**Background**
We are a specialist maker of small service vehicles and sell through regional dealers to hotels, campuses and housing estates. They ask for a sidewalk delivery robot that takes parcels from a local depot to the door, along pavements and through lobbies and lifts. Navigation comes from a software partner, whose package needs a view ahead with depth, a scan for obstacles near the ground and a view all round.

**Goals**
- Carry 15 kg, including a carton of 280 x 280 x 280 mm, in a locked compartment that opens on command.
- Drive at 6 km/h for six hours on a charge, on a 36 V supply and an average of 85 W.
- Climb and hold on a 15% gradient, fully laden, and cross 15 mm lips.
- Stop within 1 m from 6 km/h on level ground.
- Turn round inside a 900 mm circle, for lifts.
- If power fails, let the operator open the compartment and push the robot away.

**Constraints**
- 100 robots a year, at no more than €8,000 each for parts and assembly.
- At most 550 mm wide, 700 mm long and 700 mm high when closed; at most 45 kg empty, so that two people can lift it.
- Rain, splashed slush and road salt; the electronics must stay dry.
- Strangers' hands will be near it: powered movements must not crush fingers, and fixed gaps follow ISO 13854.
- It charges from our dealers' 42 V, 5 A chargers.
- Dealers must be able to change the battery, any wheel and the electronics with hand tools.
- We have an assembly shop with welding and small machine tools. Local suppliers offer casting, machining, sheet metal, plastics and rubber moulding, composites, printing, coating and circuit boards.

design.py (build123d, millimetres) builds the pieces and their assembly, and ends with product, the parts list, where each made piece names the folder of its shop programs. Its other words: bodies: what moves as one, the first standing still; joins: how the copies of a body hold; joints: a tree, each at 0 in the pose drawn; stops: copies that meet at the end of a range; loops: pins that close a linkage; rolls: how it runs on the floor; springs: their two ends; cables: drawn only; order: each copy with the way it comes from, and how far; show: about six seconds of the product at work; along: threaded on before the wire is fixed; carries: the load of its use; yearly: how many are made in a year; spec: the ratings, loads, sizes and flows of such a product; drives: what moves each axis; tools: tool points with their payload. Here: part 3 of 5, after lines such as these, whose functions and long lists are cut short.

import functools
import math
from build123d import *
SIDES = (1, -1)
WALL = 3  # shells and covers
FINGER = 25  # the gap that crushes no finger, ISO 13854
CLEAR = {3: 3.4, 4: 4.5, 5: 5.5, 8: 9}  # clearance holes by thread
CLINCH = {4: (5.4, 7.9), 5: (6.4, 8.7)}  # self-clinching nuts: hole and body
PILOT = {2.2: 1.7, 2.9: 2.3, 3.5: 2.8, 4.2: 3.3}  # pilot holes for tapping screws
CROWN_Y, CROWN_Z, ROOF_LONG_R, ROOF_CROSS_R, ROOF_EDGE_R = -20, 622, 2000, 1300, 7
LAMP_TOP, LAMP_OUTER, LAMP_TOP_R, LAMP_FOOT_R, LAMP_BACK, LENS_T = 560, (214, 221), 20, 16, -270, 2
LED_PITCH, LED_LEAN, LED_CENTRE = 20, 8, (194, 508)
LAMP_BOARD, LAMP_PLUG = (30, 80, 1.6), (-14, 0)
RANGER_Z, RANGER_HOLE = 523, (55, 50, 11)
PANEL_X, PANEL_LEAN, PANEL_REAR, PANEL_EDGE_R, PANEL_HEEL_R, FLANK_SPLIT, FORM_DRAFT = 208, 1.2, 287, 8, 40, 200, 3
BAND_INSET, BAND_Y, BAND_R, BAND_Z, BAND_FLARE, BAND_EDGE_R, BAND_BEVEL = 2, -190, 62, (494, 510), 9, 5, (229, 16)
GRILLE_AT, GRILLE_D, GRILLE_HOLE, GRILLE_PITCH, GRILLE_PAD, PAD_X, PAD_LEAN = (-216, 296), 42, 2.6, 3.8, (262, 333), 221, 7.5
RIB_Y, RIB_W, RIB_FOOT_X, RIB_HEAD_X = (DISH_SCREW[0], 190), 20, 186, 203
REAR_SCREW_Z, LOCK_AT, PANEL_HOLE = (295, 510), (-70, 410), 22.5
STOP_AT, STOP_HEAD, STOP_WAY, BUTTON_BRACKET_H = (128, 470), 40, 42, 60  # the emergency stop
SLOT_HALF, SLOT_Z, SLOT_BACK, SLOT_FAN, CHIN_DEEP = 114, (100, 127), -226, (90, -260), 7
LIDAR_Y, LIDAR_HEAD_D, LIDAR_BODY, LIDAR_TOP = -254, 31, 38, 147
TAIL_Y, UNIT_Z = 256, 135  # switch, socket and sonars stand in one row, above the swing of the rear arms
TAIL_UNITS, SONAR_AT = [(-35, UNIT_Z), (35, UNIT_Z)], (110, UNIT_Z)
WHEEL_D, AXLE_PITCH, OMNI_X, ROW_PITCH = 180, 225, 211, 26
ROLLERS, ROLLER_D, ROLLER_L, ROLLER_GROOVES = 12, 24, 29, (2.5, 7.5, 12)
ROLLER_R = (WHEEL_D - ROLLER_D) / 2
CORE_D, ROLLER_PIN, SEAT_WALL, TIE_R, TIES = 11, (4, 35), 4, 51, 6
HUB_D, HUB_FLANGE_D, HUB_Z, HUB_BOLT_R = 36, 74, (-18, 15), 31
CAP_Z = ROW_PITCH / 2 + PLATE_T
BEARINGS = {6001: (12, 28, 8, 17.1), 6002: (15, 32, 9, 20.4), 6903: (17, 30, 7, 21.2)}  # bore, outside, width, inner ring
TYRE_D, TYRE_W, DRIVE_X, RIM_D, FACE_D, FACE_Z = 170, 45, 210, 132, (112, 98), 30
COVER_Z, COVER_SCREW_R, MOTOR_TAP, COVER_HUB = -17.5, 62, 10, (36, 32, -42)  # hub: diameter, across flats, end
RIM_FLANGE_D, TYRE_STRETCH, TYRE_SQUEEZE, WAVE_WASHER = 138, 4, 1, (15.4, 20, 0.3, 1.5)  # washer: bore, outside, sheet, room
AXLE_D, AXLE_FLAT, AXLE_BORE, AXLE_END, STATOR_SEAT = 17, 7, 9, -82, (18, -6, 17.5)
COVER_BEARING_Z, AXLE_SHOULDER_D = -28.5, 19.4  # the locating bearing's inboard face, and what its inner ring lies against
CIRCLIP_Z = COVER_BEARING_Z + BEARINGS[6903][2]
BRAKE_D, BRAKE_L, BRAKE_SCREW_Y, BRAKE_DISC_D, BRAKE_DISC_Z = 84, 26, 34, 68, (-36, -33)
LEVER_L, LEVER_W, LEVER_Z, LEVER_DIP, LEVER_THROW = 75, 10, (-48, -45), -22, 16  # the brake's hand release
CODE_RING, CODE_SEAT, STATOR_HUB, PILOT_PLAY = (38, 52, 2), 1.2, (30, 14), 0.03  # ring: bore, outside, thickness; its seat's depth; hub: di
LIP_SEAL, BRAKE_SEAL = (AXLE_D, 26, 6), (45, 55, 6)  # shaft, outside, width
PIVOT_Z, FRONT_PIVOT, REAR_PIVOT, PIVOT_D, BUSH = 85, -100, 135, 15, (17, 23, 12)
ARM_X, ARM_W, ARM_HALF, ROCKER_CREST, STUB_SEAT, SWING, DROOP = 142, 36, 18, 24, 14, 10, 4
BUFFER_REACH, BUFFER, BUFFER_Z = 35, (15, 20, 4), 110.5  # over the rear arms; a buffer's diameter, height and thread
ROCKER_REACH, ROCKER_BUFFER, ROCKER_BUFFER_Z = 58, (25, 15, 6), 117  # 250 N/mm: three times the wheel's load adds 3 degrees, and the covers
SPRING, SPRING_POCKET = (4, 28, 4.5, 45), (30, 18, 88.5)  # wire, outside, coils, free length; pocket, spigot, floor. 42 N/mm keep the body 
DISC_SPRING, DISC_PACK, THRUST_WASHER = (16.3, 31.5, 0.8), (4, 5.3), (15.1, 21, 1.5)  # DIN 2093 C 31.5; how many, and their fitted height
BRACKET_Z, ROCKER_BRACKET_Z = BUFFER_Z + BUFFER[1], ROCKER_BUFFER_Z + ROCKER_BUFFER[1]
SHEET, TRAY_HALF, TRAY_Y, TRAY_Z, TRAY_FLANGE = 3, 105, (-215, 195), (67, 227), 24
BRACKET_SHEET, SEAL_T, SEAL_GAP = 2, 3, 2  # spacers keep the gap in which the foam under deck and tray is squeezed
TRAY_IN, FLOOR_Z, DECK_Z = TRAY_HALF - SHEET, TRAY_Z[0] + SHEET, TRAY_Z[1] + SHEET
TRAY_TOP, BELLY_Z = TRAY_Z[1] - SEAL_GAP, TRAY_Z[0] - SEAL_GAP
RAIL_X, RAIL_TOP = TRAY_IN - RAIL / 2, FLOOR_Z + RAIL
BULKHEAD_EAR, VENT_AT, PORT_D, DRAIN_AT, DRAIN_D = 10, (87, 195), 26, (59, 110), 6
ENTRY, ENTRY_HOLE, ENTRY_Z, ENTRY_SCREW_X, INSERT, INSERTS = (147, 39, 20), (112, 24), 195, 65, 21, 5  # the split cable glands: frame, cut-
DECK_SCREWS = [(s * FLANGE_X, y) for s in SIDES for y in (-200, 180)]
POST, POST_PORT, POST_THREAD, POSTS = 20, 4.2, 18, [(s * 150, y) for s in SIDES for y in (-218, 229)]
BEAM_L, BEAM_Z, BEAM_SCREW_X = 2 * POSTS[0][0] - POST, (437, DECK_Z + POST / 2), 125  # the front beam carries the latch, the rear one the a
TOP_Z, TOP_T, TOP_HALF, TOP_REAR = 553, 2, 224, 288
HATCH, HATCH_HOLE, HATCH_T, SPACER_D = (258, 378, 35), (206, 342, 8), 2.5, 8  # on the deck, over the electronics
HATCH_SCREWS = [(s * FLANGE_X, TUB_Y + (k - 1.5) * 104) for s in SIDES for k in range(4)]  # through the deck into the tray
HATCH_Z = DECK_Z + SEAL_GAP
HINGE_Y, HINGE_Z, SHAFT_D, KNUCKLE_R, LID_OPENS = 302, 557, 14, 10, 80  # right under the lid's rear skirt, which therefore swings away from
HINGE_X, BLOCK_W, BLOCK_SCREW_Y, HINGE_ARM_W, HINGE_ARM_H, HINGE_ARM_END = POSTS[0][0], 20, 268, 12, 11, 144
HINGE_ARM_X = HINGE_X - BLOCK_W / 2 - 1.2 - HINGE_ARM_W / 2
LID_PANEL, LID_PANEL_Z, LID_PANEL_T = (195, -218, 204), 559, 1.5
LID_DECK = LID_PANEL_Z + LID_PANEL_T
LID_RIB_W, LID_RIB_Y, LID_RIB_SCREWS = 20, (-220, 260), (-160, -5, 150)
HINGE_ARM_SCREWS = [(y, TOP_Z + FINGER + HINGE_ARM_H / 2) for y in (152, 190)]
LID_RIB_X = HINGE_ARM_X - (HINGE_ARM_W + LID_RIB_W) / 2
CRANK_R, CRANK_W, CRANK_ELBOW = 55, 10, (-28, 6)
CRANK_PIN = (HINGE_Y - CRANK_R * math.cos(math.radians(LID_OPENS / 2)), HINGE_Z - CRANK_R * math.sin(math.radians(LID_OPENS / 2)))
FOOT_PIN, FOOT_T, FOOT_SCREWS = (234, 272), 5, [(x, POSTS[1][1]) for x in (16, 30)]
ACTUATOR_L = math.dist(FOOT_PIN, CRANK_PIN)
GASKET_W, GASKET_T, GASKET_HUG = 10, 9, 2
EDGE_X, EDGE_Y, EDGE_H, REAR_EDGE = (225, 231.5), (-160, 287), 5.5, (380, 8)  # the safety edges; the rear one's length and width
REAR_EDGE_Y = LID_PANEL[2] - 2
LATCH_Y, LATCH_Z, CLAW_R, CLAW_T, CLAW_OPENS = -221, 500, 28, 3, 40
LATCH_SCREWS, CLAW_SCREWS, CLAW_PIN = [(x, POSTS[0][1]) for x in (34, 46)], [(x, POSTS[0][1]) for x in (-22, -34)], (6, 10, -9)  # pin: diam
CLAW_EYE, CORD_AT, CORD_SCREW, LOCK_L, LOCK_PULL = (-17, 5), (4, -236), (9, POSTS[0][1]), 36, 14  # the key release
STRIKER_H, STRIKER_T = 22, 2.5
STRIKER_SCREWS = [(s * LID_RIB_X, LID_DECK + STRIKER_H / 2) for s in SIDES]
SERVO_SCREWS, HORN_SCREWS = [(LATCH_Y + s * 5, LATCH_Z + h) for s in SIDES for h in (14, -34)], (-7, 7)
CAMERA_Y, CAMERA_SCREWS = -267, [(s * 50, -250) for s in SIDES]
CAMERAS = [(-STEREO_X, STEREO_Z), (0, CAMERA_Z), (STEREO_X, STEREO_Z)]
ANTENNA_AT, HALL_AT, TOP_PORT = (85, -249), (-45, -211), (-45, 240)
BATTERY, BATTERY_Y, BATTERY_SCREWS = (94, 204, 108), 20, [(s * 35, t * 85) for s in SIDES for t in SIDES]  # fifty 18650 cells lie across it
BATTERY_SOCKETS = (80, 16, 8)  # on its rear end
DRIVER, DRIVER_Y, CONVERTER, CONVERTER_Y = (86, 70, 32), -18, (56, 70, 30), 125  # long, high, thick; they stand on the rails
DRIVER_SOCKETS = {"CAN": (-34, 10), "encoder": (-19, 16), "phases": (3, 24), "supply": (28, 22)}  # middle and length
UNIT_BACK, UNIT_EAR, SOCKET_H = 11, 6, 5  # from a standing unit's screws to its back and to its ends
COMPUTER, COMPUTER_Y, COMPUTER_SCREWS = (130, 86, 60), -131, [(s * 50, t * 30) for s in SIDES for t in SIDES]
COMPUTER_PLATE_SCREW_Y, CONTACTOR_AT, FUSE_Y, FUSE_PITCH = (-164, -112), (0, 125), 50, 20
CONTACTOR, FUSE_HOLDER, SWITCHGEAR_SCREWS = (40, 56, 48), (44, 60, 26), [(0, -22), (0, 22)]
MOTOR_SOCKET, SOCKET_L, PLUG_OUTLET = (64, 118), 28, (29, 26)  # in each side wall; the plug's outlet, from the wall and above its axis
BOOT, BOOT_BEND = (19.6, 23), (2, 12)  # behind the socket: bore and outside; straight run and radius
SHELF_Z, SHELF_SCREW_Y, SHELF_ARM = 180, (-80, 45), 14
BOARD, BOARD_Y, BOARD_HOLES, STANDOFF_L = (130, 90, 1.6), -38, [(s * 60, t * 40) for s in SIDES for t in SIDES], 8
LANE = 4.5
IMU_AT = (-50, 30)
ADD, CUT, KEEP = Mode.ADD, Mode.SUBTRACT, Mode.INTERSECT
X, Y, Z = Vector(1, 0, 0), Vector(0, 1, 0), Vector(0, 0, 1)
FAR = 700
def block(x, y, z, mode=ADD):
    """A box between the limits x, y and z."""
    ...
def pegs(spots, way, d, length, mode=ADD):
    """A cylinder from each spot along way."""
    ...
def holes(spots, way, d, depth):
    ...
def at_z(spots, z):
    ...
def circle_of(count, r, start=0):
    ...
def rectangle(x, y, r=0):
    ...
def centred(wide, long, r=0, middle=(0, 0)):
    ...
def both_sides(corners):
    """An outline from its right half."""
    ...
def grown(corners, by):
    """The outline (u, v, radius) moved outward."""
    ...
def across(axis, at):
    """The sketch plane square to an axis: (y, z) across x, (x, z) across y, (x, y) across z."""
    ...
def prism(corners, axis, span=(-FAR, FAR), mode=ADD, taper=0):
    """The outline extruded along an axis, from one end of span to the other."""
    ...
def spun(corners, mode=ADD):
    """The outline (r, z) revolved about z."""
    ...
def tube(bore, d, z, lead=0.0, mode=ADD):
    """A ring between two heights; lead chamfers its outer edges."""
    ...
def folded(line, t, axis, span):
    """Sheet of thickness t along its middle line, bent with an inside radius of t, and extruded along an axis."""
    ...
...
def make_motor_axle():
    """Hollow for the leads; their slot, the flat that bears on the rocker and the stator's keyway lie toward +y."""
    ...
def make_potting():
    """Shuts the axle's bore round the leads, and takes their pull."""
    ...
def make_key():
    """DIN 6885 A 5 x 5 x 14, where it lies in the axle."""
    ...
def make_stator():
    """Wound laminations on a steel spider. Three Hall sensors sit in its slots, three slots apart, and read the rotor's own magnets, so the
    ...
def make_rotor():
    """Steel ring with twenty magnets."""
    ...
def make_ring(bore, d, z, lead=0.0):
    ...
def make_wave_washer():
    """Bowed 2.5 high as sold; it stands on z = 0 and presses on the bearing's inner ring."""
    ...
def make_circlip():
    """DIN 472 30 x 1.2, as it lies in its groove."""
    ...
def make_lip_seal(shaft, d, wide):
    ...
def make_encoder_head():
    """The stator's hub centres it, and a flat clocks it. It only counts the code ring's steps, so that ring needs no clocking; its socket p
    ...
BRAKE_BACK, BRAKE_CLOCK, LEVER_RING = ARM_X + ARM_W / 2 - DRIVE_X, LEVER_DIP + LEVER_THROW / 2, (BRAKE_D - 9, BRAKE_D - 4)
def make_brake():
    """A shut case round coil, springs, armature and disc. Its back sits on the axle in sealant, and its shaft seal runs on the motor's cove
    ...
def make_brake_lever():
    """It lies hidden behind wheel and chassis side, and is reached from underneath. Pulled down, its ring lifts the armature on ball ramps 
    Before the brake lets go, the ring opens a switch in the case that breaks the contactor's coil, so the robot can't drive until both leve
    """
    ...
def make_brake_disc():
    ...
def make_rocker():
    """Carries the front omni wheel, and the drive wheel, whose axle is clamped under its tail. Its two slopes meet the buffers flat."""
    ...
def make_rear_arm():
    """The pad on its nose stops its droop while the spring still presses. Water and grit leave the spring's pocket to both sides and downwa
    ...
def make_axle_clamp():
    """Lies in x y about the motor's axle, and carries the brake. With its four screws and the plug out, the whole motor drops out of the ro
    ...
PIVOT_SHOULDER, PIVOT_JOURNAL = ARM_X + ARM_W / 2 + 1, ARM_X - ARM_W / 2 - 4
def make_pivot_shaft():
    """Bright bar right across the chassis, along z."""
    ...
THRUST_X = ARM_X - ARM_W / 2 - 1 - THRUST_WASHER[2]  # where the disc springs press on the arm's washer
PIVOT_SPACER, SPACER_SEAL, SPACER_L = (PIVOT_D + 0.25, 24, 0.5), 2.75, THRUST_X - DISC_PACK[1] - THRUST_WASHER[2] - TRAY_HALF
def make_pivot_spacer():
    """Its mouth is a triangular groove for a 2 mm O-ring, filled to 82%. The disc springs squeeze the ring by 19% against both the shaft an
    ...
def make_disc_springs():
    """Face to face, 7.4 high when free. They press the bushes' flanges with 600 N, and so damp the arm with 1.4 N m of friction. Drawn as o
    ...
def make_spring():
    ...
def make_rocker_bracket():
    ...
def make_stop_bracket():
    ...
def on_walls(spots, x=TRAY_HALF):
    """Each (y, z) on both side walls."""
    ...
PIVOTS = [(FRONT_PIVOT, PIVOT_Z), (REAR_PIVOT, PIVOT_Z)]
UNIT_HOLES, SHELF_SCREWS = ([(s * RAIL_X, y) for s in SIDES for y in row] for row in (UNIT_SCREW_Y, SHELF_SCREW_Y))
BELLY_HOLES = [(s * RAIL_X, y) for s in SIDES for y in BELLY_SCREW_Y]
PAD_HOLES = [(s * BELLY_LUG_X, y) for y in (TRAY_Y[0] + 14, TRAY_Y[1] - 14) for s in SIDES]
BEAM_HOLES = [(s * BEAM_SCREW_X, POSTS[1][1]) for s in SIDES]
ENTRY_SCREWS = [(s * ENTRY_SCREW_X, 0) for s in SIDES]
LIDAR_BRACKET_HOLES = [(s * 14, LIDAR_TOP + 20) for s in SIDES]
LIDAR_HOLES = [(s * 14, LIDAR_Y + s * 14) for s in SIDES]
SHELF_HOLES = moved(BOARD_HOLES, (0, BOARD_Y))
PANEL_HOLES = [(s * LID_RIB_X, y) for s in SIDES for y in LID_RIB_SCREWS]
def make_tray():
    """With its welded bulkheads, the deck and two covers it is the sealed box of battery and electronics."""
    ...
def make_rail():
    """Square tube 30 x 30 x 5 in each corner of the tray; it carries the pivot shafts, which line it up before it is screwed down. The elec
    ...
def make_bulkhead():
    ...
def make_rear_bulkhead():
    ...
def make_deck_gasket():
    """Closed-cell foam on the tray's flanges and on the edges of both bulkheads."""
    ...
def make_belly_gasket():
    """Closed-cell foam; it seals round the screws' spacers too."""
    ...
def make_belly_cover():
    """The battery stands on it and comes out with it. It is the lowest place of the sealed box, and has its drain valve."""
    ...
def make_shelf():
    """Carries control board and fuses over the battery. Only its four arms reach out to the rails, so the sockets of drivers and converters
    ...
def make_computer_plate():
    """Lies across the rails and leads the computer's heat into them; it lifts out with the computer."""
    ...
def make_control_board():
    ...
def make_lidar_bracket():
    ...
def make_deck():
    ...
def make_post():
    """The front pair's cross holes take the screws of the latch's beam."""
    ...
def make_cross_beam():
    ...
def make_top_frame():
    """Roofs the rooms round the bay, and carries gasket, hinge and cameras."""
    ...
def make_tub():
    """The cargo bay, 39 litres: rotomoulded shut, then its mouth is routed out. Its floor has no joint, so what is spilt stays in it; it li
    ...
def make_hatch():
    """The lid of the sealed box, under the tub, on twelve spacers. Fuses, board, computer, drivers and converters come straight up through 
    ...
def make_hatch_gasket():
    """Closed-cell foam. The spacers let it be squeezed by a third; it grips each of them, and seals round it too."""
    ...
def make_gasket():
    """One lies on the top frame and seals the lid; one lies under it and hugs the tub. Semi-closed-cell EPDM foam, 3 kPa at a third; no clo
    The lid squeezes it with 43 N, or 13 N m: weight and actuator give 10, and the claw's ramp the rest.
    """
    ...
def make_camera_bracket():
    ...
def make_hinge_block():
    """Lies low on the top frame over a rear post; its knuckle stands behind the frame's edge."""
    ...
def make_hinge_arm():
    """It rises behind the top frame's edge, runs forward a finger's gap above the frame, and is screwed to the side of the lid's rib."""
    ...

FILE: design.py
def make_crank():
    """Its elbow lets it pass over the rear shell's edge."""
    elbow, eye = Vector(CRANK_ELBOW), Vector(CRANK_PIN[0] - HINGE_Y, CRANK_PIN[1] - HINGE_Z)
    with BuildPart() as crank:
        with BuildSketch() as shape:
            SlotCenterPoint(elbow / 2, elbow, 16)
            SlotCenterPoint((elbow + eye) / 2, eye, 16)
            Circle(KNUCKLE_R)
            fillet(shape.vertices().sort_by_distance(elbow + Vector(4, -8))[0], 4)
            Circle(SHAFT_D / 2, mode=CUT)
            with Locations(eye):
                Circle(3, mode=CUT)
        extrude(amount=CRANK_W / 2, both=True)
        holes([(0, -20, 0)], Y, 4, 40)
    return crank.part


SHAFT_HALF, SHAFT_PINS = BAND_BEVEL[0], [(-HINGE_ARM_X, X), (0, -Y), (HINGE_ARM_X, X)]  # each cross pin, and the side that it is driven from


def make_cross_shaft():
    """Hardened and tempered bar, ground to f7. It runs on behind both flanks, and so fills the slot between body and skirt at every angle of the lid."""
    with BuildPart() as shaft:
        tube(0, SHAFT_D - 0.04, (-SHAFT_HALF, SHAFT_HALF), 0.8)
        for z, side in SHAFT_PINS:
            holes([side * SHAFT_D + Z * z], -side, 4, 2 * SHAFT_D)
    return shaft.part


def make_lid_rib():
    """A channel that is bonded under the lid; it carries the lid's panel and the striker, and the hinge arm is screwed to its web."""
    x, (front, rear), seat = (LID_RIB_X - LID_RIB_W / 2, LID_RIB_X + LID_RIB_W / 2), LID_RIB_Y, TOP_Z + FINGER
    side = [(front, LID_DECK), (LID_PANEL[2], LID_DECK), (LID_PANEL[2], seat), (rear, seat), (rear, CROWN_Z + 9), (front, CROWN_Z + 9)]
    feet, tail = [(LID_RIB_X, y, LID_DECK) for y in LID_RIB_SCREWS], [(x[1], y, z) for y, z in HINGE_ARM_SCREWS]
    nose = [(LID_RIB_X, front, STRIKER_SCREWS[0][1])]
    with BuildPart() as rib:
        prism(side, "x", x)
        add(sky(WALL + 0.1), mode=CUT)
        with BuildPart(mode=CUT):
            prism(grown(side, -WALL), "x", (x[0], x[1] - WALL))
            add(sky(2 * WALL), mode=CUT)
            pegs(feet, Z, 9, 14, CUT)
            pegs(tail, -X, 11, 15, CUT)
            pegs(nose, Y, 10, 14, CUT)
        holes([(x[1], y, LID_DECK + 24) for y in (-125, -85, -45, 35, 75, 115)], -X, 26, WALL)
        holes(feet, Z, PILOT[3.5], 14)
        holes(tail, -X, PILOT[4.2], 15)
        holes(nose, Y, PILOT[3.5], 14)
    return rib.part


def make_lid_panel():
    half, front, rear = LID_PANEL
    with BuildPart() as panel:
        prism(rectangle((-half, half), (front, rear), 30), "z", (0, LID_PANEL_T))
        holes(at_z(PANEL_HOLES, 0), Z, 3.9, LID_PANEL_T)
    return panel.part


def make_safety_edge():
    """A switch strip on the flank's edge, inside the lid's skirt. A finger in the seam closes it at 20 N, and the lid turns back."""
    inner, outer = EDGE_X
    with BuildPart() as edge:
        prism(grown(FLANK_EDGE, EDGE_H), "x", EDGE_X)
        fillet(edge.faces().sort_by(Axis.X)[-1].edges(), 3)
        prism(FLANK_EDGE, "x", (inner + 1.3, outer), CUT)
        prism(grown(FLANK_EDGE, -4), "x", EDGE_X, CUT)
        block(EDGE_X, EDGE_Y, (TOP_Z, FAR), KEEP)
    return edge.part


def make_rear_safety_edge():
    """On the top frame, under the rear edge of the lid's panel."""
    long, wide = REAR_EDGE
    with BuildPart() as edge:
        prism(both_sides([(wide / 2, 0), (wide / 2, EDGE_H, 3)]), "x", (-long / 2, long / 2))
    return edge.part


def beam_angle(beam, x, t, top, span, screws):
    """An angle that stands on a cross beam; x is the middle of its upright leg, and its foot reaches out past the screws."""
    z, toe = BEAM_Z[beam] + POST / 2, screws[-1][0]
    folded([(x, top), (x, z + t / 2), (toe + math.copysign(8, toe), z + t / 2)], t, "y", span)
    holes(at_z(screws, z), Z, CLEAR[4], t)


def make_actuator_foot():
    y, z = FOOT_PIN
    with BuildPart() as foot:
        beam_angle(1, 0, FOOT_T, z + 9, (POSTS[1][1] - POST / 2, y + 10), FOOT_SCREWS)
        holes([(-FOOT_T, y, z)], X, 6, 2 * FOOT_T)
    return foot.part


def make_striker():
    """A flat tee between the lid's ribs; its tongue reaches down to the claw."""
    bar, half, front = LATCH_Z + CLAW_R, LID_RIB_X + LID_RIB_W / 2, LID_RIB_Y[0]
    with BuildPart() as striker:
        prism(both_sides([(14, bar - 8, 4), (14, LID_DECK, 2), (half, LID_DECK, 3), (half, LID_DECK + STRIKER_H, 3)]), "y", (front - STRIKER_T, front))
        prism(rectangle((-6, 6), (bar, bar + 14), 1), "y", mode=CUT)
        holes([(x, front, z) for x, z in STRIKER_SCREWS], -Y, 3.9, STRIKER_T)
    return striker.part


def make_claw():
    """Its nose lies over the striker's bar, right above the axis, so a pull on the lid doesn't turn it.

    Its spiral ramp takes up 5 mm of the lid's height; the release cord pulls its tail down.
    """
    under, (u, v) = CLAW_R + 0.4, CLAW_EYE
    nose = [(-5, 14, 3), (-5, under, 1), (1.5, under, 5), (9, under + 1.5, 25), (18, under + 1, 1), (15, under + 7, 2), (-15, under + 7, 8)]
    tail = [(-14, v + 6, 2), (u - 5, v + 5, 4), (u - 5, v - 4, 4), (-12, -12, 11)]
    with BuildPart() as claw:
        prism([(12, -12, 11), (12, 12, 11), *nose, *tail], "z", (-CLAW_T / 2, CLAW_T / 2))
        holes([*((0, y, -CLAW_T) for y in HORN_SCREWS), (u, v, -CLAW_T)], Z, CLEAR[3], 2 * CLAW_T)
        holes([(0, 0, -CLAW_T)], Z, CLAW_PIN[0] + 0.1, 2 * CLAW_T)
    return claw.part


def make_cord_stop():
    """Lies on the latch's beam, and holds the end of the release cord's sheath."""
    x, y = CORD_AT
    with BuildPart() as stop:
        prism(rectangle((x - 7, CORD_SCREW[0] + 8), (y - 7, CORD_SCREW[1] + POST / 2), 3), "z", (0, SHEET))
        holes([(x, y, 0)], Z, 6, SHEET)
        holes([(*CORD_SCREW, 0)], Z, CLEAR[4], SHEET)
    return stop.part


def make_claw_bracket():
    """Its pin takes a pull on the lid, so that the servo only turns the claw."""
    d, _, x = CLAW_PIN
    with BuildPart() as bracket:
        beam_angle(0, x + FOOT_T / 2, FOOT_T, LATCH_Z + 11, (LATCH_Y - 11, LATCH_Y + 13), CLAW_SCREWS)
        holes([(x, LATCH_Y, LATCH_Z)], X, d - 0.03, FOOT_T)
    return bracket.part


SERVO_X = 18.5  # where the servo's ears lie on the bracket


def make_latch_bracket():
    with BuildPart() as bracket:
        beam_angle(0, SERVO_X + SHEET / 2, SHEET, LATCH_Z + 21, (LATCH_Y - 17, LATCH_Y + 17), LATCH_SCREWS)
        prism(rectangle((LATCH_Y - 10.5, LATCH_Y + 10.5), (LATCH_Z - 30.5, LATCH_Z + 10.5), 0.5), "x", mode=CUT)
        holes([(SERVO_X, y, z) for y, z in SERVO_SCREWS], X, 3, SHEET)
    return bracket.part




def make_unit(size, screws, thread, sockets=(), fins=0):
    """A boxed unit that stands on z = 0 with tapped holes; sockets are boxes (x, y, z) on it."""
    wide, long, high = size
    with BuildPart() as unit:
        prism(rectangle((-wide / 2, wide / 2), (-long / 2, long / 2), 4), "z", (0, high))
        if fins:
            with Locations((0, 0, high)), GridLocations((wide - 16) / fins, 0, fins, 1):
                Box((wide - 16) / fins - 2.5, long, 12, mode=CUT)
        for socket in sockets:
            block(*socket)
        holes(at_z(screws, 0), Z, thread, 2 * thread)
    return unit.part


def make_standing_unit(size, sockets, fins=0):
    """A boxed unit on edge, along y, on the two feet of its case; its back is toward +x. Its sockets (middle, length) face up."""
    long, high, thick = size
    front, top = UNIT_BACK - thick, SHEET + high
    with BuildPart() as unit:
        prism(rectangle((-long / 2, long / 2), (SHEET, top)), "x", (front, UNIT_BACK))
        fillet(unit.edges().filter_by(Axis.X).group_by(Axis.Z)[-1], 4)
        if fins:
            with Locations((front, 0, top / 2)), GridLocations(0, (long - 8) / fins, 1, fins):
                Box(10, (long - 8) / fins - 2.5, 2 * top, mode=CUT)
        for middle, span in sockets:
            block((front + 6, UNIT_BACK - 4), (middle - span / 2, middle + span / 2), (top, top + SOCKET_H))
        for s in SIDES:
            prism(rectangle((-9, 9), (s * (long / 2 - 13), s * (long / 2 + UNIT_EAR + 5)), 3), "z", (0, SHEET))
            holes([(0, s * (long / 2 + UNIT_EAR), 0)], Z, CLEAR[4], SHEET)
    return unit.part


def make_battery():
    (wide, long, high), (_, pack, top) = BATTERY_SOCKETS, BATTERY
    return make_unit(BATTERY, BATTERY_SCREWS, 5, [((-wide / 2, wide / 2), (pack / 2 - long, pack / 2), (top, top + high))])


def make_fuse_holder():
    """Its three fuses pull out upward."""
    top = FUSE_HOLDER[2]
    return make_unit(FUSE_HOLDER, SWITCHGEAR_SCREWS, 4, [((-9.5, 9.5), (k * FUSE_PITCH - 2.5, k * FUSE_PITCH + 2.5), (top, top + 6)) for k in (-1, 0, 1)])


def make_lidar():
    """Hangs by its base; the head looks out through the nose's slot."""
    half, head = LIDAR_BODY / 2, SLOT_Z[0] + 4 - LIDAR_TOP
    with BuildPart() as lidar:
        prism(rectangle((-half, half), (-half, half), 3), "z", (-14, 0))
        spun([(0, head), (LIDAR_HEAD_D / 2, head, 2), (LIDAR_HEAD_D / 2, head + 18), (half - 1.5, head + 18), (half - 1.5, -14), (0, -14)])
        block((-half - 5, -half), (-5, 5), (-10, -4))
        holes([(x, y - LIDAR_Y, 0) for x, y in LIDAR_HOLES], -Z, 3, 6)
    return lidar.part


def make_camera():
    with BuildPart() as camera:
        prism(rectangle((-12, 12), (-12, 12), 2), "z", (0, 9))
        spun([(0, 9), (7, 9), (7, 19), (5, 19), (4.5, 18), (0, 18.6)])
        holes([(s * 8, 0, 0) for s in SIDES], Z, 3, 6)
    return camera.part


def make_dome_camera():
    with BuildPart() as camera:
        spun([(0, 0), (11, 0), (11, 4), (6.5, 4), (6.5, 12, 5), (0, 12)])
    return camera.part


def make_speaker():
    with BuildPart() as speaker:
        r = GRILLE_D / 2 - 2.05
        spun([(0, -12), (10, -12), (10, -7), (r - 2, -4), (r, -4), (r, 0), (r - 2, 0), (5, -3), (0, -2)])
    return speaker.part


def make_panel_unit(thread, head, high, long):
    """A round unit for a panel hole; the panel's face is z = 0."""
    with BuildPart() as unit:
        neck = [(thread / 2 + 3, 0), (thread / 2 + 3, 3), (thread / 2 - 3, 3), (thread / 2 - 3, high - 12), (head / 2, high - 12)] if high > 15 else [(head / 2, 0)]
        spun([(0, -long), (thread / 2 - 1, -long), (thread / 2 - 1, -16), (thread / 2, -16), (thread / 2, 0), *neck, (head / 2, high, min(high / 2, 8)), (0, high)])
    return unit.part


def make_release_lock():
    """The operator's key frees its core, which pulls the claw open by a cord. With 45 N at its front the lid then runs the actuator's ball screw back against the slip clutch."""
    with BuildPart() as lock:
        add(make_panel_unit(22, 26, 3, LOCK_L))
        tube(0, 14.1, (10 - LOCK_L, 3), mode=CUT)
        tube(0, 16.1, (10 - LOCK_L, 13 - LOCK_L + LOCK_PULL), mode=CUT)
        tube(0, 5, (-LOCK_L, 7 - LOCK_L), mode=CUT)
        tube(0, 2, (-LOCK_L, 0), mode=CUT)
    return lock.part


def make_release_core():
    with BuildPart() as core:
        tube(0, 14, (10 - LOCK_L, 3))
        tube(0, 16, (10 - LOCK_L, 13 - LOCK_L))
        block((-1, 1), (-4, 4), (-15, 3), CUT)
    return core.part


def make_cord_adjuster():
    with BuildPart() as adjuster:
        spun([(1, 8), (3, 8), (3, 0), (4, 0), (4, -10), (2.5, -10), (2.5, -3), (1, -3)])
    return adjuster.part


def make_motor_socket():
    """The tray's wall lies under z = 0."""
    with BuildPart() as socket:
        add(make_panel_unit(22, 28, 3, SOCKET_L))
        tube(0, 18, (2, 14), 0.6)
    return socket.part


def make_socket_boot():
    """Stretched over the socket's back; it turns the leads toward +y and keeps them out of the battery's way."""
    (bore, d), (run, r) = BOOT, BOOT_BEND
    start, bend = 8 - SOCKET_L, -SOCKET_L - run - r
    with BuildPart() as boot:
        with BuildLine(Plane.YZ):
            FilletPolyline((0, start), (0, bend), (r + 8, bend), radius=r)
        with BuildSketch(across("z", start)):
            Circle(d / 2)
            Circle(bore / 2, mode=CUT)
        sweep()
    return boot.part


def make_motor_plug():
    """Angled, with its outlet toward +y. A hand reaches its screwed ring from below, between the rocker and the rear arm."""
    out, up = PLUG_OUTLET
    with BuildPart() as plug:
        tube(0, 26, (3.5, 18), 1)
        tube(0, 21, (17, out + 11), 1)
        pegs([(0, 0, out)], Y, 18, up)
        holes([(0, 0, 0)], Z, 18, 15)
    return plug.part


def make_gland_frame():
    """Screwed to the inside of a bulkhead, which lies under z = 0. Its two halves are drawn as one."""
    long, wide, high = ENTRY
    with BuildPart() as frame:
        prism(centred(long, wide, 5), "z", (0, high))
        prism(centred(INSERTS * INSERT, INSERT), "z", mode=CUT)
        prism(centred(INSERTS * INSERT, INSERT + 4), "z", (high / 2 - 3, high / 2 + 3), CUT)
        holes(at_z(ENTRY_SCREWS, 0), Z, CLEAR[5], high)
    return frame.part


def make_cable_gland(ways, side):
    """The row of rubber inserts in a frame. Each way is slit to its insert's edge, so leads go in with their plugs on; the slits are left off."""
    high = ENTRY[2]
    with BuildPart() as gland:
        prism(centred(INSERTS * INSERT, INSERT), "z", (0, high))
        prism(centred(INSERTS * INSERT, INSERT + 4), "z", (high / 2 - 3, high / 2 + 3))
        for insert, column, row, d in ways.values():
            holes([(side * (insert * INSERT + column * LANE), row * LANE, 0)], Z, d, high)
    return gland.part


def make_servo():
    """Standard size, 40 x 20; z runs from the claw along its axis."""
    with BuildPart() as servo:
        block((-10, 10), (-30, 10), (8, 46))
        block((-9.5, 9.5), (-37.5, 17.5), (SERVO_X - 2.5, SERVO_X))
        holes([(y - LATCH_Y, z - LATCH_Z, 0) for y, z in SERVO_SCREWS], Z, CLEAR[3], 30)
        holes([(0, 0, 8)], Z, 6.06, 8)
    return servo.part


def make_servo_horn():
    with BuildPart() as horn:
        spun([(0, CLAW_T / 2), (10.5, CLAW_T / 2), (10.5, 4.5), (4.5, 4.5), (4.5, 7.9), (3, 7.9), (3, 15.9), (0, 15.9)])
        holes([(0, v, 0) for v in HORN_SCREWS], Z, 3, 5)
    return horn.part


def make_actuator():
    """Motor, gearbox and outer tube; z runs from its lower pin to its upper one."""
    top = ACTUATOR_L - 34
    with BuildPart() as case:
        tube(0, 20, (-9, 18))
        prism(rectangle((-18, 58), (-18, 18), 14), "z", (18, 52))
        tube(0, 30, (52, top), 1)
        pegs([(40, 0, 52)], Z, 33, 95)
        holes([(0, 0, top)], -Z, 20.1, 140)
        block((-FOOT_T / 2 - 0.2, FOOT_T / 2 + 0.2), (-12, 12), (-10, 14), CUT)
        holes([(-12, 0, 0)], X, 6.06, 24)
    return case.part


def make_actuator_rod():
    with BuildPart() as rod:
        tube(0, 20, (ACTUATOR_L - 173, ACTUATOR_L + 9), 1)
        block((-CRANK_W / 2 - 0.2, CRANK_W / 2 + 0.2), (-12, 12), (ACTUATOR_L - 22, ACTUATOR_L + 10), CUT)
        holes([(-12, 0, ACTUATOR_L)], X, 6.06, 24)
    return rod.part


# ---------------------------------------------------------------- standard parts

CLEVIS_GROOVE = 20.4
HEADS = {"ISO7380": {3: (5.7, 1.65), 4: (7.6, 2.2), 5: (9.5, 2.75), 8: (14, 4.4)}, "ISO4762": {5: (8.5, 5)}, "TAPPING": {2.2: (4.2, 1.8), 2.9: (5.5, 2.4), 3.5: (6.6, 2.9), 4.2: (8, 3.5)}}


@functools.cache
def make_screw(name):
    """A screw by its standard name, such as ISO7380 M4x8."""
    kind, size = name.split()
    d, length = map(float, size.lstrip("M").split("x"))
    across_head, high = HEADS[kind][d]
    r = across_head / 2
    crown = {"ISO7380": [(r, 0.15 * high), (0.8 * r, 0.65 * high), (0.45 * r, high)], "ISO4762": [(r, 0.9 * high), (0.9 * r, high)], "TAPPING": [(r, 0.55 * high), (0.65 * r, high)]}[kind]
    tip = [(0.1 * d, -length), (d / 2, 0.8 * d - length)] if kind == "TAPPING" else [(0.38 * d, -length), (d / 2, 0.12 * d - length)]
    with BuildPart() as screw:
        spun([(0, -length), *tip, (d / 2, 0), (r, 0), *crown, (0, high)])
        if kind == "TAPPING":
            with Locations((0, 0, high)), PolarLocations(0, 2, angular_range=180):
                Box(d, d / 4, high, mode=CUT)
        else:
            prism(circle_of(6, 0.35 * d if kind == "ISO7380" else 0.44 * d), "z", (0.4 * high, high), CUT)
    return screw.part


def make_set_screw():
    with BuildPart() as screw:
        tube(0, 5, (-10, 0), 0.6)
        prism(circle_of(6, 1.45), "z", (-3.9, 0), CUT)
    return screw.part


def make_nut(thread, flats, high, collar=0):
    with BuildPart() as nut:
        prism(circle_of(6, flats / math.sqrt(3)), "z", (0, high))
        if collar:
            tube(0, flats - 1, (high, high + collar))
        holes([(0, 0, 0)], Z, thread, high + collar)
    return nut.part


def make_clinch_nut(thread):
    """Its body stands on z = 0, and its shank goes into the sheet."""
    shank, body = CLINCH[thread]
    with BuildPart() as nut:
        spun([(thread / 2, -0.9), (shank / 2, -0.9), (shank / 2, 0), (body / 2, 0), (body / 2, 2), (thread / 2, 2)])
    return nut.part


def make_blind_nut():
    """A self-clinching nut M4 with a closed end."""
    shank, body = CLINCH[4]
    with BuildPart() as nut:
        spun([(2, -0.9), (shank / 2, -0.9), (shank / 2, 0), (body / 2, 0), (body / 2, 2), (2.7, 2), (2.7, 10), (0, 10), (0, 7), (2, 7)])
    return nut.part


def make_clevis_pin():
    """6 h11 x 23, with a groove for its clip; the head lies under z = 0."""
    with BuildPart() as pin:
        tube(0, 5.95, (-1, 23), 0.5)
        tube(0, 9, (-2, 0), 0.4)
        tube(5, 7, (CLEVIS_GROOVE, CLEVIS_GROOVE + 0.75), mode=CUT)
    return pin.part


def make_slot_nut():
    """M4, for slot 6; z = 0 is the face of the profile."""
    with BuildPart() as nut:
        prism(both_sides([(2.9, -0.5), (2.9, -1.8), (5.2, -1.8), (5.2, -3.3), (3.2, -5.3)]), "y", (-5, 5))
        holes([(0, 0, 0)], -Z, 4, 6)
    return nut.part


def make_hex_standoff(long):
    """M4, with a stud below and a tapped hole above."""
    with BuildPart() as standoff:
        prism(circle_of(6, 8 / math.sqrt(3)), "z", (0, long))
        pegs([(0, 0, 0)], -Z, 4, 5.5)
        holes([(0, 0, long)], -Z, 4, 10)
    return standoff.part

def make_bearing(number):
    """The inner and the outer ring. The row of balls is a ridge on the one, in a groove of the other."""
    bore, outside, width, split_d = BEARINGS[number]
    low, high = width / 2 - 1, width / 2 + 1
    with BuildPart() as inner:
        tube(bore, split_d, (0, width))
        tube(bore, split_d + 2, (low, high))
    with BuildPart() as outer:
        tube(split_d + 0.1, outside, (0, width), 0.3)
        tube(0, split_d + 2.1, (low - 0.02, high + 0.02), mode=CUT)
    return inner.part, outer.part


def make_bush(bore, d, flange, long):
    """Flanged polymer bush, 0.08 oversize as sold; the flange lies above z = 0."""
    with BuildPart() as bush:
        spun([(bore / 2, 1 - long), (d / 2 - 0.3, 1 - long), (d / 2 + 0.04, 1.5 - long), (d / 2 + 0.04, 0), (flange / 2, 0), (flange / 2, 1), (bore / 2, 1)])
    return bush.part


def make_clip(groove, outside, thick):
    """DIN 6799."""
    with BuildPart() as clip:
        tube(groove, outside, (0, thick))
        block((0, outside), (-0.43 * groove, 0.43 * groove), (0, thick), CUT)
    return clip.part


def make_o_ring(bore, cord):
    with BuildPart() as ring:
        Torus((bore + cord) / 2, cord / 2)
    return ring.part


def make_buffer(d, high, stud):
    with BuildPart() as buffer:
        spun([(0, -high), (d / 2, -high, 0.5), (d / 2, 0), (stud / 2, 0), (stud / 2, 2 * stud), (0, 2 * stud)])
    return buffer.part


def make_vent():
    with BuildPart() as vent:
        spun([(0, -8), (6, -8), (6, 3), (7.4, 3), (7.4, 7, 2), (0, 7)])
        prism(circle_of(6, 8.65), "z", (0, 3.5))
    return vent.part


def make_drain_valve():
    """It snaps into sheet that lies above z = 0. Its lips let water out and none in; they are drawn shut."""
    r = DRAIN_D / 2
    with BuildPart() as valve:
        spun([(0, -2.5), (r, -2.5), (r + 3, -0.6), (r + 3, 0), (r, 0), (r, SHEET), (r + 0.8, SHEET), (r, SHEET + 0.6), (r - 1, SHEET + 0.6), (r - 1, -1.5), (0, -1.5)])
    return valve.part


def make_grommet(hole, sheet):
    r = hole / 2
    with BuildPart() as grommet:
        spun([(r - 2, -1.5), (r + 2, -1.5), (r + 2, 0), (r, 0), (r, sheet), (r + 2, sheet), (r + 2, sheet + 1.5), (r - 2, sheet + 1.5)])
    return grommet.part


# ---------------------------------------------------------------- places; the robot's left is +x and comes first


def facing(spot, way, x_dir=None):
    """The place whose z points along way."""
    return Location(Plane(spot, x_dir=x_dir, z_dir=way))


def heads(spots, way):
    return [facing(spot, way) for spot in spots]


def wall_heads(spots, x=TRAY_HALF):
    return [facing(spot, X * math.copysign(1, spot[0])) for spot in on_walls(spots, x)]


def each(frames, *offsets):
    """Every offset in every frame."""
    return [frame * offset for frame in frames for offset in offsets]


def at(places, piece):
    return [place * piece for place in places]


HERE, FLIP = Location(), Rot(180, 0, 0)
OMNI_AXES = [(s, t) for s in SIDES for t in (-1, 1)]
OMNIS = [facing((s * OMNI_X, t * AXLE_PITCH, WHEEL_D / 2), X * s, Z) for s, t in OMNI_AXES]
ROWS = each(OMNIS, Pos(0, 0, ROW_PITCH / 2), FLIP * Rot(0, 0, 45) * Pos(0, 0, ROW_PITCH / 2))
ROLLER_PLACES = each(ROWS, *(Rot(0, 0, 360 * (k + 0.5) / ROLLERS) * Pos(ROLLER_R, 0, 0) * Rot(90, 0, 0) for k in range(ROLLERS)))
OMNI_BEARINGS = each(OMNIS, Pos(0, 0, HUB_Z[0]), Pos(0, 0, HUB_Z[1] - BEARINGS[6001][2]))
STUB_SEATS = each(OMNIS, Pos(0, 0, ARM_FACE - ARM_W) * FLIP, Pos(0, 0, HUB_Z[1]))
MOTORS = [facing((s * DRIVE_X, 0, TYRE_D / 2), X * s, Y * s) for s in SIDES]
ARMS = [facing((s * ARM_X, y, z), X, Y) for s in SIDES for y, z in PIVOTS]
PIVOT_ENDS = [facing((0, y, z), X * s, -Z) for s in SIDES for y, z in PIVOTS]
ROCKER_BRACKETS, BRACKETS = ([facing((s * TRAY_HALF, y, z), Z, X * s) for s in SIDES] for y, z in ((FRONT_PIVOT, ROCKER_BRACKET_Z), (REAR_PIVOT, BRACKET_Z)))
BRAKES, LEVERS = ([facing((s * DRIVE_X, 0, TYRE_D / 2), X * s, Y.rotate(Axis.X, -dip)) for s in SIDES] for dip in (BRAKE_CLOCK, LEVER_DIP))
MOTOR_SOCKETS = [facing((s * TRAY_HALF, *MOTOR_SOCKET), X * s, Y * s) for s in SIDES]
CLAMPS = [facing((s * ARM_X, 0, PIVOT_Z), X, Y) for s in SIDES]
ENTRIES = [facing((0, y + s * SHEET, ENTRY_Z), Y * s, X * -s) for y, s in zip(TRAY_Y, SIDES)]
DRIVERS, CONVERTERS = ([facing((s * RAIL_X, y, RAIL_TOP), Z, X * s) for s in SIDES] for y in (DRIVER_Y, CONVERTER_Y))
VENT = facing((VENT_AT[0], TRAY_Y[1], VENT_AT[1]), Y)
STOP_PLACE, LOCK = (facing((x, y, z), Y, X) for (x, z), y in ((STOP_AT, BUTTON_Y), (LOCK_AT, PANEL_REAR)))
BUTTON_SEATS = [facing(spot, X, Y) for spot in BUTTON_SCREWS]
LAMP_BOARDS = [facing((s * LED_CENTRE[0], LAMP_BACK + LAMP_BOARD[2], LED_CENTRE[1]), -Y, X * s) * Rot(0, 0, -s * LED_LEAN) for s in SIDES]
HINGE = facing((0, HINGE_Y, HINGE_Z), X, Y)
CROSS_PINS = [HINGE * facing(Z * z, side) for z, side in SHAFT_PINS]
ACTUATOR_WAY = Vector(0, CRANK_PIN[0] - FOOT_PIN[0], CRANK_PIN[1] - FOOT_PIN[1]).normalized()
ACTUATOR = facing((0, *FOOT_PIN), ACTUATOR_WAY, X)
LATCH = facing((0, LATCH_Y, LATCH_Z), X, Y)
BOARD_Z = SHELF_Z + STANDOFF_L
SPEAKER = GRILLE_PLACE * Pos(0, 0, -WALL - 0.05)
SPEAKERS = [facing((s * SPEAKER.position.X, *tuple(SPEAKER.position)[1:]), (s * SPEAKER.z_axis.direction.X, 0, SPEAKER.z_axis.direction.Z)) for s in SIDES]
STANDOFF_REAR = PANEL_REAR - WALL - POSTS[1][1] - POST / 2
TAIL_PLACES = heads([(x, TAIL_Y, z) for x, z in TAIL_UNITS], Y)
SONARS = heads([(s * SONAR_AT[0], TAIL_Y, SONAR_AT[1]) for s in SIDES], Y)
REAR_SEATS = [facing((s * HINGE_X, POSTS[1][1] + POST / 2, z), Y, X) for s in SIDES for z in REAR_SCREW_Z]
BEAMS = [facing((-BEAM_L / 2, y, z), X, Y) for (_, y), z in zip(POSTS, BEAM_Z)]
BEAM_ENDS = wall_heads([(POSTS[0][1], BEAM_Z[0])], POSTS[0][0] + POST / 2)
LATCH_SEATS, CLAW_SEATS, FOOT_SEATS = ([facing((x, y, BEAM_Z[k] + POST / 2), Z, Y) for x, y in spots] for k, spots in ((0, LATCH_SCREWS), (0, CLAW_SCREWS), (1, FOOT_SCREWS)))
BEAM_SEATS = [facing((x, y, DECK_Z), -Z, Y) for x, y in BEAM_HOLES]
CORD_Z = BEAM_Z[0] + POST / 2
CORD_SEATS = [facing((*CORD_SCREW, CORD_Z), Z, Y)]
CLEVISES = [facing((-10, y, z), X, Y) for y, z in (FOOT_PIN, CRANK_PIN)]
CLINCHED = {  # where the M4 clinch nuts sit, and in which piece
    "Tray-1": heads(at_z(PAD_HOLES, FLOOR_Z), Z) + heads(at_z(DECK_SCREWS + HATCH_SCREWS, TRAY_TOP - SHEET), -Z),
    "Bulkhead-1": heads([(x, TRAY_Y[0] + SHEET, z) for x, z in LIDAR_BRACKET_HOLES], Y),
    "Camera bracket-1": heads(at_z(CAMERA_SCREWS, TOP_Z - TOP_T - BRACKET_SHEET), -Z),
}

if __name__ == "__main__":
    flank, chassis_side, lamp_housing, lamp_lens, lid_rib = make_flank(), make_chassis_side(), make_lamp_housing(), make_lamp_lens(), make_lid_rib()
    driver, converter = make_standing_unit(DRIVER, DRIVER_SOCKETS.values()), make_standing_unit(CONVERTER, [(0, 44)], fins=6)
    omni_bearing, outer_bearing, inner_bearing = map(make_bearing, BEARINGS)
    assembly = Compound(children=[
        HERE * make_tray(),  # Tray-1
        *at([Pos(s * RAIL_X, 0, PIVOT_Z) for s in SIDES], make_rail()),  # Rail
        HERE * make_bulkhead(),  # Bulkhead-1
        HERE * make_rear_bulkhead(),  # Rear bulkhead-1
        Pos(0, 0, BELLY_Z - SHEET) * make_belly_cover(),  # Belly cover-1
        Pos(0, 0, BELLY_Z) * make_belly_gasket(),  # Belly gasket-1
        *at([Pos(x, y, BELLY_Z) for x, y in BELLY_HOLES], make_ring(5.3, 10, (0, SEAL_GAP))),  # Belly spacer
        Pos(0, 0, TRAY_Z[1] - SEAL_T) * make_deck_gasket(),  # Deck gasket-1
        *at([Pos(x, y, TRAY_TOP) for x, y in DECK_SCREWS + HATCH_SCREWS], make_ring(4.3, SPACER_D, (0, SEAL_GAP))),  # Deck spacer
        Pos(*DRAIN_AT, BELLY_Z - SHEET) * make_drain_valve(),  # Drain valve-1
        Pos(0, 0, SHELF_Z) * make_shelf(),  # Shelf-1
        *at([Pos(x, y, RAIL_TOP) for x, y in SHELF_SCREWS], make_hex_standoff(SHELF_Z - RAIL_TOP)),  # Shelf standoff
        Pos(0, 0, RAIL_TOP) * make_computer_plate(),  # Computer plate-1
        Pos(0, 0, TRAY_Z[1]) * make_deck(),  # Deck-1
        *at([Pos(x, y, DECK_Z) for x, y in POSTS], make_post()),  # Post
        *at(BEAMS, make_cross_beam()),  # Cross beam
        Pos(0, 0, TOP_Z - TOP_T) * make_top_frame(),  # Top frame-1
        HERE * make_tub(),  # Tub-1
        Pos(0, 0, HATCH_Z) * make_hatch(),  # Hatch-1
        Pos(0, 0, HATCH_Z - SEAL_T) * make_hatch_gasket(),  # Hatch gasket-1
        *at([Pos(0, 0, z) for z in (TOP_Z, TOP_Z - TOP_T - GASKET_T)], make_gasket()),  # Gasket
        HERE * make_front_shell(),  # Front shell-1
        HERE * make_shell_foot(),  # Left shell foot-1
        HERE * mirrored(make_shell_foot()),  # Right shell foot-1
        HERE * make_bezel(),  # Bezel-1
        HERE * make_pane(),  # Sensor pane-1
        HERE * lamp_housing,  # Left lamp housing-1
        HERE * mirrored(lamp_housing),  # Right lamp housing-1
        HERE * lamp_lens,  # Left lamp lens-1
        HERE * mirrored(lamp_lens),  # Right lamp lens-1
        *at(LAMP_BOARDS, make_lamp_board()),  # Lamp board
        HERE * flank,  # Left flank-1
        HERE * mirrored(flank),  # Right flank-1
        HERE * make_safety_edge(),  # Left safety edge-1
        HERE * mirrored(make_safety_edge()),  # Right safety edge-1
        Pos(0, REAR_EDGE_Y, TOP_Z) * make_rear_safety_edge(),  # Rear safety edge-1
        *at([facing((0, RIB_Y[0], 0), Z, X * s) for s in SIDES], make_flank_rib(front=True)),  # Front flank rib
        *at([facing((0, RIB_Y[1], 0), Z, X * s) for s in SIDES], make_flank_rib()),  # Flank rib
        HERE * make_button_bracket(),  # Button bracket-1
        HERE * make_rear_shell(),  # Rear shell-1
        HERE * chassis_side,  # Left chassis side-1
        HERE * mirrored(chassis_side),  # Right chassis side-1
        HERE * make_nose(),  # Nose-1
        HERE * make_tail(),  # Tail-1
        HERE * make_lid(),  # Lid-1
        HERE * lid_rib,  # Left lid rib-1
        HERE * mirrored(lid_rib),  # Right lid rib-1
        Pos(0, 0, LID_PANEL_Z) * make_lid_panel(),  # Lid panel-1
        HERE * make_striker(),  # Striker-1
        Pos(*HALL_AT, LID_PANEL_Z - 2) * make_ring(0, 6, (0, 2), 0.15),  # Lid magnet-1
        DOME_PLACE * make_dome_base(),  # Dome base-1
        DOME_PLACE * Pos(0, 0, 3) * make_dome(),  # Dome-1
        DOME_PLACE * Pos(0, 0, 7) * make_dome_camera(),  # Dome camera-1
        DOME_PLACE * Pos(0, 0, 0.6) * make_o_ring(40, 2),  # Dome seal-1
        *at(each([HINGE], *(Pos(0, 0, s * HINGE_X) for s in SIDES)), make_hinge_block()),  # Hinge block
        *at([facing((s * (HINGE_X - BLOCK_W / 2), HINGE_Y, HINGE_Z), X * -s) for s in SIDES], make_bush(SHAFT_D + 0.03, SHAFT_D + 2, SHAFT_D + 8, 12)),  # Hinge bush
        HINGE * make_cross_shaft(),  # Cross shaft-1
        *at(each([HINGE], *(Pos(0, 0, s * HINGE_ARM_X) for s in SIDES)), make_hinge_arm()),  # Hinge arm
        HINGE * make_crank(),  # Crank-1
        *at(CROSS_PINS, make_ring(2.4, 4.06, (-KNUCKLE_R, KNUCKLE_R), 0.4)),  # Cross pin
        HERE * make_actuator_foot(),  # Actuator foot-1
        ACTUATOR * make_actuator(),  # Actuator-1
        ACTUATOR * make_actuator_rod(),  # Actuator rod-1
        *at(CLEVISES, make_clevis_pin()),  # Actuator pin
        *at(each(CLEVISES, Pos(0, 0, CLEVIS_GROOVE + 0.025)), make_clip(5, 11, 0.7)),  # Actuator clip
        HERE * make_claw_bracket(),  # Claw bracket-1
        LATCH * Pos(0, 0, CLAW_PIN[2]) * make_ring(0, CLAW_PIN[0], (0, CLAW_PIN[1]), 0.5),  # Claw pin-1
        HERE * make_latch_bracket(),  # Latch bracket-1
        LATCH * make_servo(),  # Latch servo-1
        LATCH * make_servo_horn(),  # Servo horn-1
        LATCH * make_claw(),  # Claw-1
        Pos(0, 0, CORD_Z) * make_cord_stop(),  # Cord stop-1
        Pos(*CORD_AT, CORD_Z) * make_cord_adjuster(),  # Cord adjuster-1
        LOCK * make_release_lock(),  # Release lock-1
        LOCK * make_release_core(),  # Release core-1
        Pos(*HALL_AT, TOP_Z) * make_ring(0, 10, (0, 2)),  # Lid sensor-1
        *at(ARMS[0::2], make_rocker()),  # Rocker
        *at(ARMS[1::2], make_rear_arm()),  # Rear arm
        *at(each(ARMS, Pos(0, 0, ARM_W / 2), FLIP * Pos(0, 0, ARM_W / 2)), make_bush(PIVOT_D + 0.03, *BUSH)),  # Pivot bush
        *at(PIVOT_ENDS[:2], make_pivot_shaft()),  # Pivot shaft
        *at(each(PIVOT_ENDS, Pos(0, 0, TRAY_HALF)), make_pivot_spacer()),  # Pivot spacer
        *at(each(PIVOT_ENDS, Pos(0, 0, TRAY_HALF + SPACER_SEAL * (1 - math.sqrt(0.5)))), make_o_ring(PIVOT_D - 0.5, 2)),  # Pivot seal
        *at(each(PIVOT_ENDS, Pos(0, 0, TRAY_HALF + SPACER_L), Pos(0, 0, THRUST_X)), make_ring(*THRUST_WASHER[:2], (0, THRUST_WASHER[2]))),  # Thrust washer
        *at(each(PIVOT_ENDS, Pos(0, 0, THRUST_X - DISC_PACK[1])), make_disc_springs()),  # Disc spring pack
        *at(each(PIVOT_ENDS, Pos(0, 0, PIVOT_SHOULDER)), make_ring(8.4, 24, (0, 2))),  # Pivot washer
        *at(each(PIVOT_ENDS, Pos(0, 0, PIVOT_SHOULDER + 2)), make_nut(8, 13, 6.8, 2.4)),  # Pivot nut
        *at(heads([(s * RAIL_X, y, z + PIVOT_D / 2 + 10) for s in SIDES for y, z in PIVOTS], Z), make_set_screw()),  # Set screw
        *at(ROCKER_BRACKETS, make_rocker_bracket()),  # Rocker bracket
        *at(BRACKETS, make_stop_bracket()),  # Stop bracket
        *at([Pos(s * ARM_X, FRONT_PIVOT + t * ROCKER_REACH, ROCKER_BRACKET_Z) for s in SIDES for t in (-1, 1)], make_buffer(*ROCKER_BUFFER)),  # Rocker buffer
        *at([Pos(s * ARM_X, REAR_PIVOT + t * BUFFER_REACH, BRACKET_Z) for s in SIDES for t in (-1, 1)], make_buffer(*BUFFER)),  # Buffer
        *at([Pos(s * ARM_X, REAR_PIVOT + BUFFER_REACH, SPRING_POCKET[2]) for s in SIDES], make_spring()),  # Rear spring
        *at(CLAMPS, make_axle_clamp()),  # Axle clamp
        *at(OMNIS, make_stub_axle()),  # Stub axle
        *at(STUB_SEATS, make_ring(10.5, 20, (0, 2))),  # Stub washer
        *at(each(STUB_SEATS, Pos(0, 0, 2)), make_nut(10, 16, 8.4, 3)),  # Stub nut
        *at(OMNIS, make_omni_hub()),  # Omni hub
        *at(OMNI_BEARINGS, omni_bearing[0]),  # Omni bearing inner ring
        *at(OMNI_BEARINGS, omni_bearing[1]),  # Omni bearing outer ring
        *at(each(OMNIS, Pos(0, 0, HUB_Z[0] + BEARINGS[6001][2])), make_bearing_spacer()),  # Bearing spacer
        *at(each(ROWS, FLIP, HERE), make_omni_plate()),  # Omni plate
        *at(ROLLER_PLACES, make_roller_core()),  # Roller core
        *at(ROLLER_PLACES, make_roller_tread()),  # Roller tread
        *at(each(ROLLER_PLACES, Pos(0, 0, -ROLLER_PIN[1] / 2)), make_ring(0, ROLLER_PIN[0], (0, ROLLER_PIN[1]), 0.4)),  # Roller pin
        *at(each(OMNIS, Pos(0, 0, CAP_Z)), make_hub_cap()),  # Hub cap
        *at(MOTORS, make_motor_axle()),  # Motor axle
        *at([facing((s * (DRIVE_X + AXLE_END + 8), 0, PIVOT_Z), X, Y) for s in SIDES], make_potting()),  # Potting
        *at(MOTORS, make_key()),  # Stator key
        *at(MOTORS, make_stator()),  # Stator
        *at(MOTORS, make_encoder_head()),  # Encoder head
        *at(each(MOTORS, Pos(0, 0, COVER_Z - 0.5)), make_ring(*CODE_RING[:2], (0, CODE_RING[2]), 0.3)),  # Code ring
        *at(MOTORS, make_rotor()),  # Rotor
        *at(MOTORS, make_motor_hub()),  # Motor hub
        *at(MOTORS, make_motor_cover()),  # Motor cover
        *at(MOTORS, make_tyre()),  # Tyre
        *at(each(MOTORS, Pos(0, 0, STATOR_SEAT[2])), outer_bearing[0]),  # Hub bearing inner ring
        *at(each(MOTORS, Pos(0, 0, STATOR_SEAT[2])), outer_bearing[1]),  # Hub bearing outer ring
        *at(each(MOTORS, Pos(0, 0, COVER_BEARING_Z)), inner_bearing[0]),  # Cover bearing inner ring
        *at(each(MOTORS, Pos(0, 0, COVER_BEARING_Z)), inner_bearing[1]),  # Cover bearing outer ring
        *at(each(MOTORS, Pos(0, 0, CIRCLIP_Z)), make_circlip()),  # Bearing circlip
        *at(each(MOTORS, Pos(0, 0, sum(SEAL_GROOVE[1:]) / 2)), make_o_ring(2 * SEAL_GROOVE[0] - 0.4, 2)),  # Cover seal
        *at(each(MOTORS, Pos(0, 0, STATOR_SEAT[2] - WAVE_WASHER[3])), make_wave_washer()),  # Wave washer
        *at(each(MOTORS, Pos(0, 0, COVER_HUB[2])), make_lip_seal(*LIP_SEAL)),  # Lip seal
        *at(each(MOTORS, Pos(0, 0, BRAKE_BACK + BRAKE_L - BRAKE_SEAL[2])), make_lip_seal(*BRAKE_SEAL)),  # Brake seal
        *at(BRAKES, make_brake()),  # Brake
        *at(LEVERS, make_brake_lever()),  # Brake lever
        *at(MOTORS, make_brake_disc()),  # Brake disc
        Pos(0, BATTERY_Y, BELLY_Z) * make_battery(),  # Battery-1
        DRIVERS[0] * driver,  # Left motor driver-1
        DRIVERS[1] * driver,  # Right motor driver-1
        CONVERTERS[0] * converter,  # Converter 24 V-1
        CONVERTERS[1] * converter,  # Converter 12 V-1
        Pos(0, COMPUTER_Y, RAIL_TOP + SHEET) * make_unit(COMPUTER, COMPUTER_SCREWS, 4, [((-50, 50), (-37, -23), (40, COMPUTER[2] + 4))], fins=14),  # Computer-1
        facing((CONTACTOR_AT[0], TRAY_Y[1] - SHEET, CONTACTOR_AT[1]), -Y, X) * make_unit(CONTACTOR, SWITCHGEAR_SCREWS, 4),  # Contactor-1
        facing((0, FUSE_Y, SHELF_Z + SHEET), Z, Y) * make_fuse_holder(),  # Fuse holder-1
        Pos(0, BOARD_Y, BOARD_Z) * make_control_board(),  # Control board-1
        *at([Pos(x, y, SHELF_Z) for x, y in SHELF_HOLES], make_ring(3, 4.2, (0, STANDOFF_L))),  # Standoff
        Pos(*IMU_AT, SHELF_Z + SHEET) * make_unit((22, 22, 9), [], 3),  # Inertial sensor-1
        HERE * make_lidar_bracket(),  # Lidar bracket-1
        Pos(0, LIDAR_Y, LIDAR_TOP) * make_lidar(),  # Lidar-1
        HERE * make_camera_bracket(),  # Camera bracket-1
        *at([facing((x, CAMERA_Y, z), -Y, X) for x, z in CAMERAS], make_camera()),  # Camera
        facing((0, CAMERA_Y, RANGER_Z), -Y, X) * make_unit((48, 12, 19), [(-8, 0), (8, 0)], 3),  # Depth sensor-1
        Pos(*ANTENNA_AT, TOP_Z) * make_ring(0, 46, (0, 14), 3),  # Antenna-1
        *at(SPEAKERS, make_speaker()),  # Speaker
        STOP_PLACE * make_panel_unit(22, STOP_HEAD, 28, 50),  # Stop button-1
        TAIL_PLACES[0] * make_panel_unit(22, 26, 4, 32),  # Main switch-1
        TAIL_PLACES[1] * make_panel_unit(22, 28, 10, 26),  # Charge socket-1
        *at(SONARS, make_panel_unit(18, 22, 2, 26)),  # Sonar
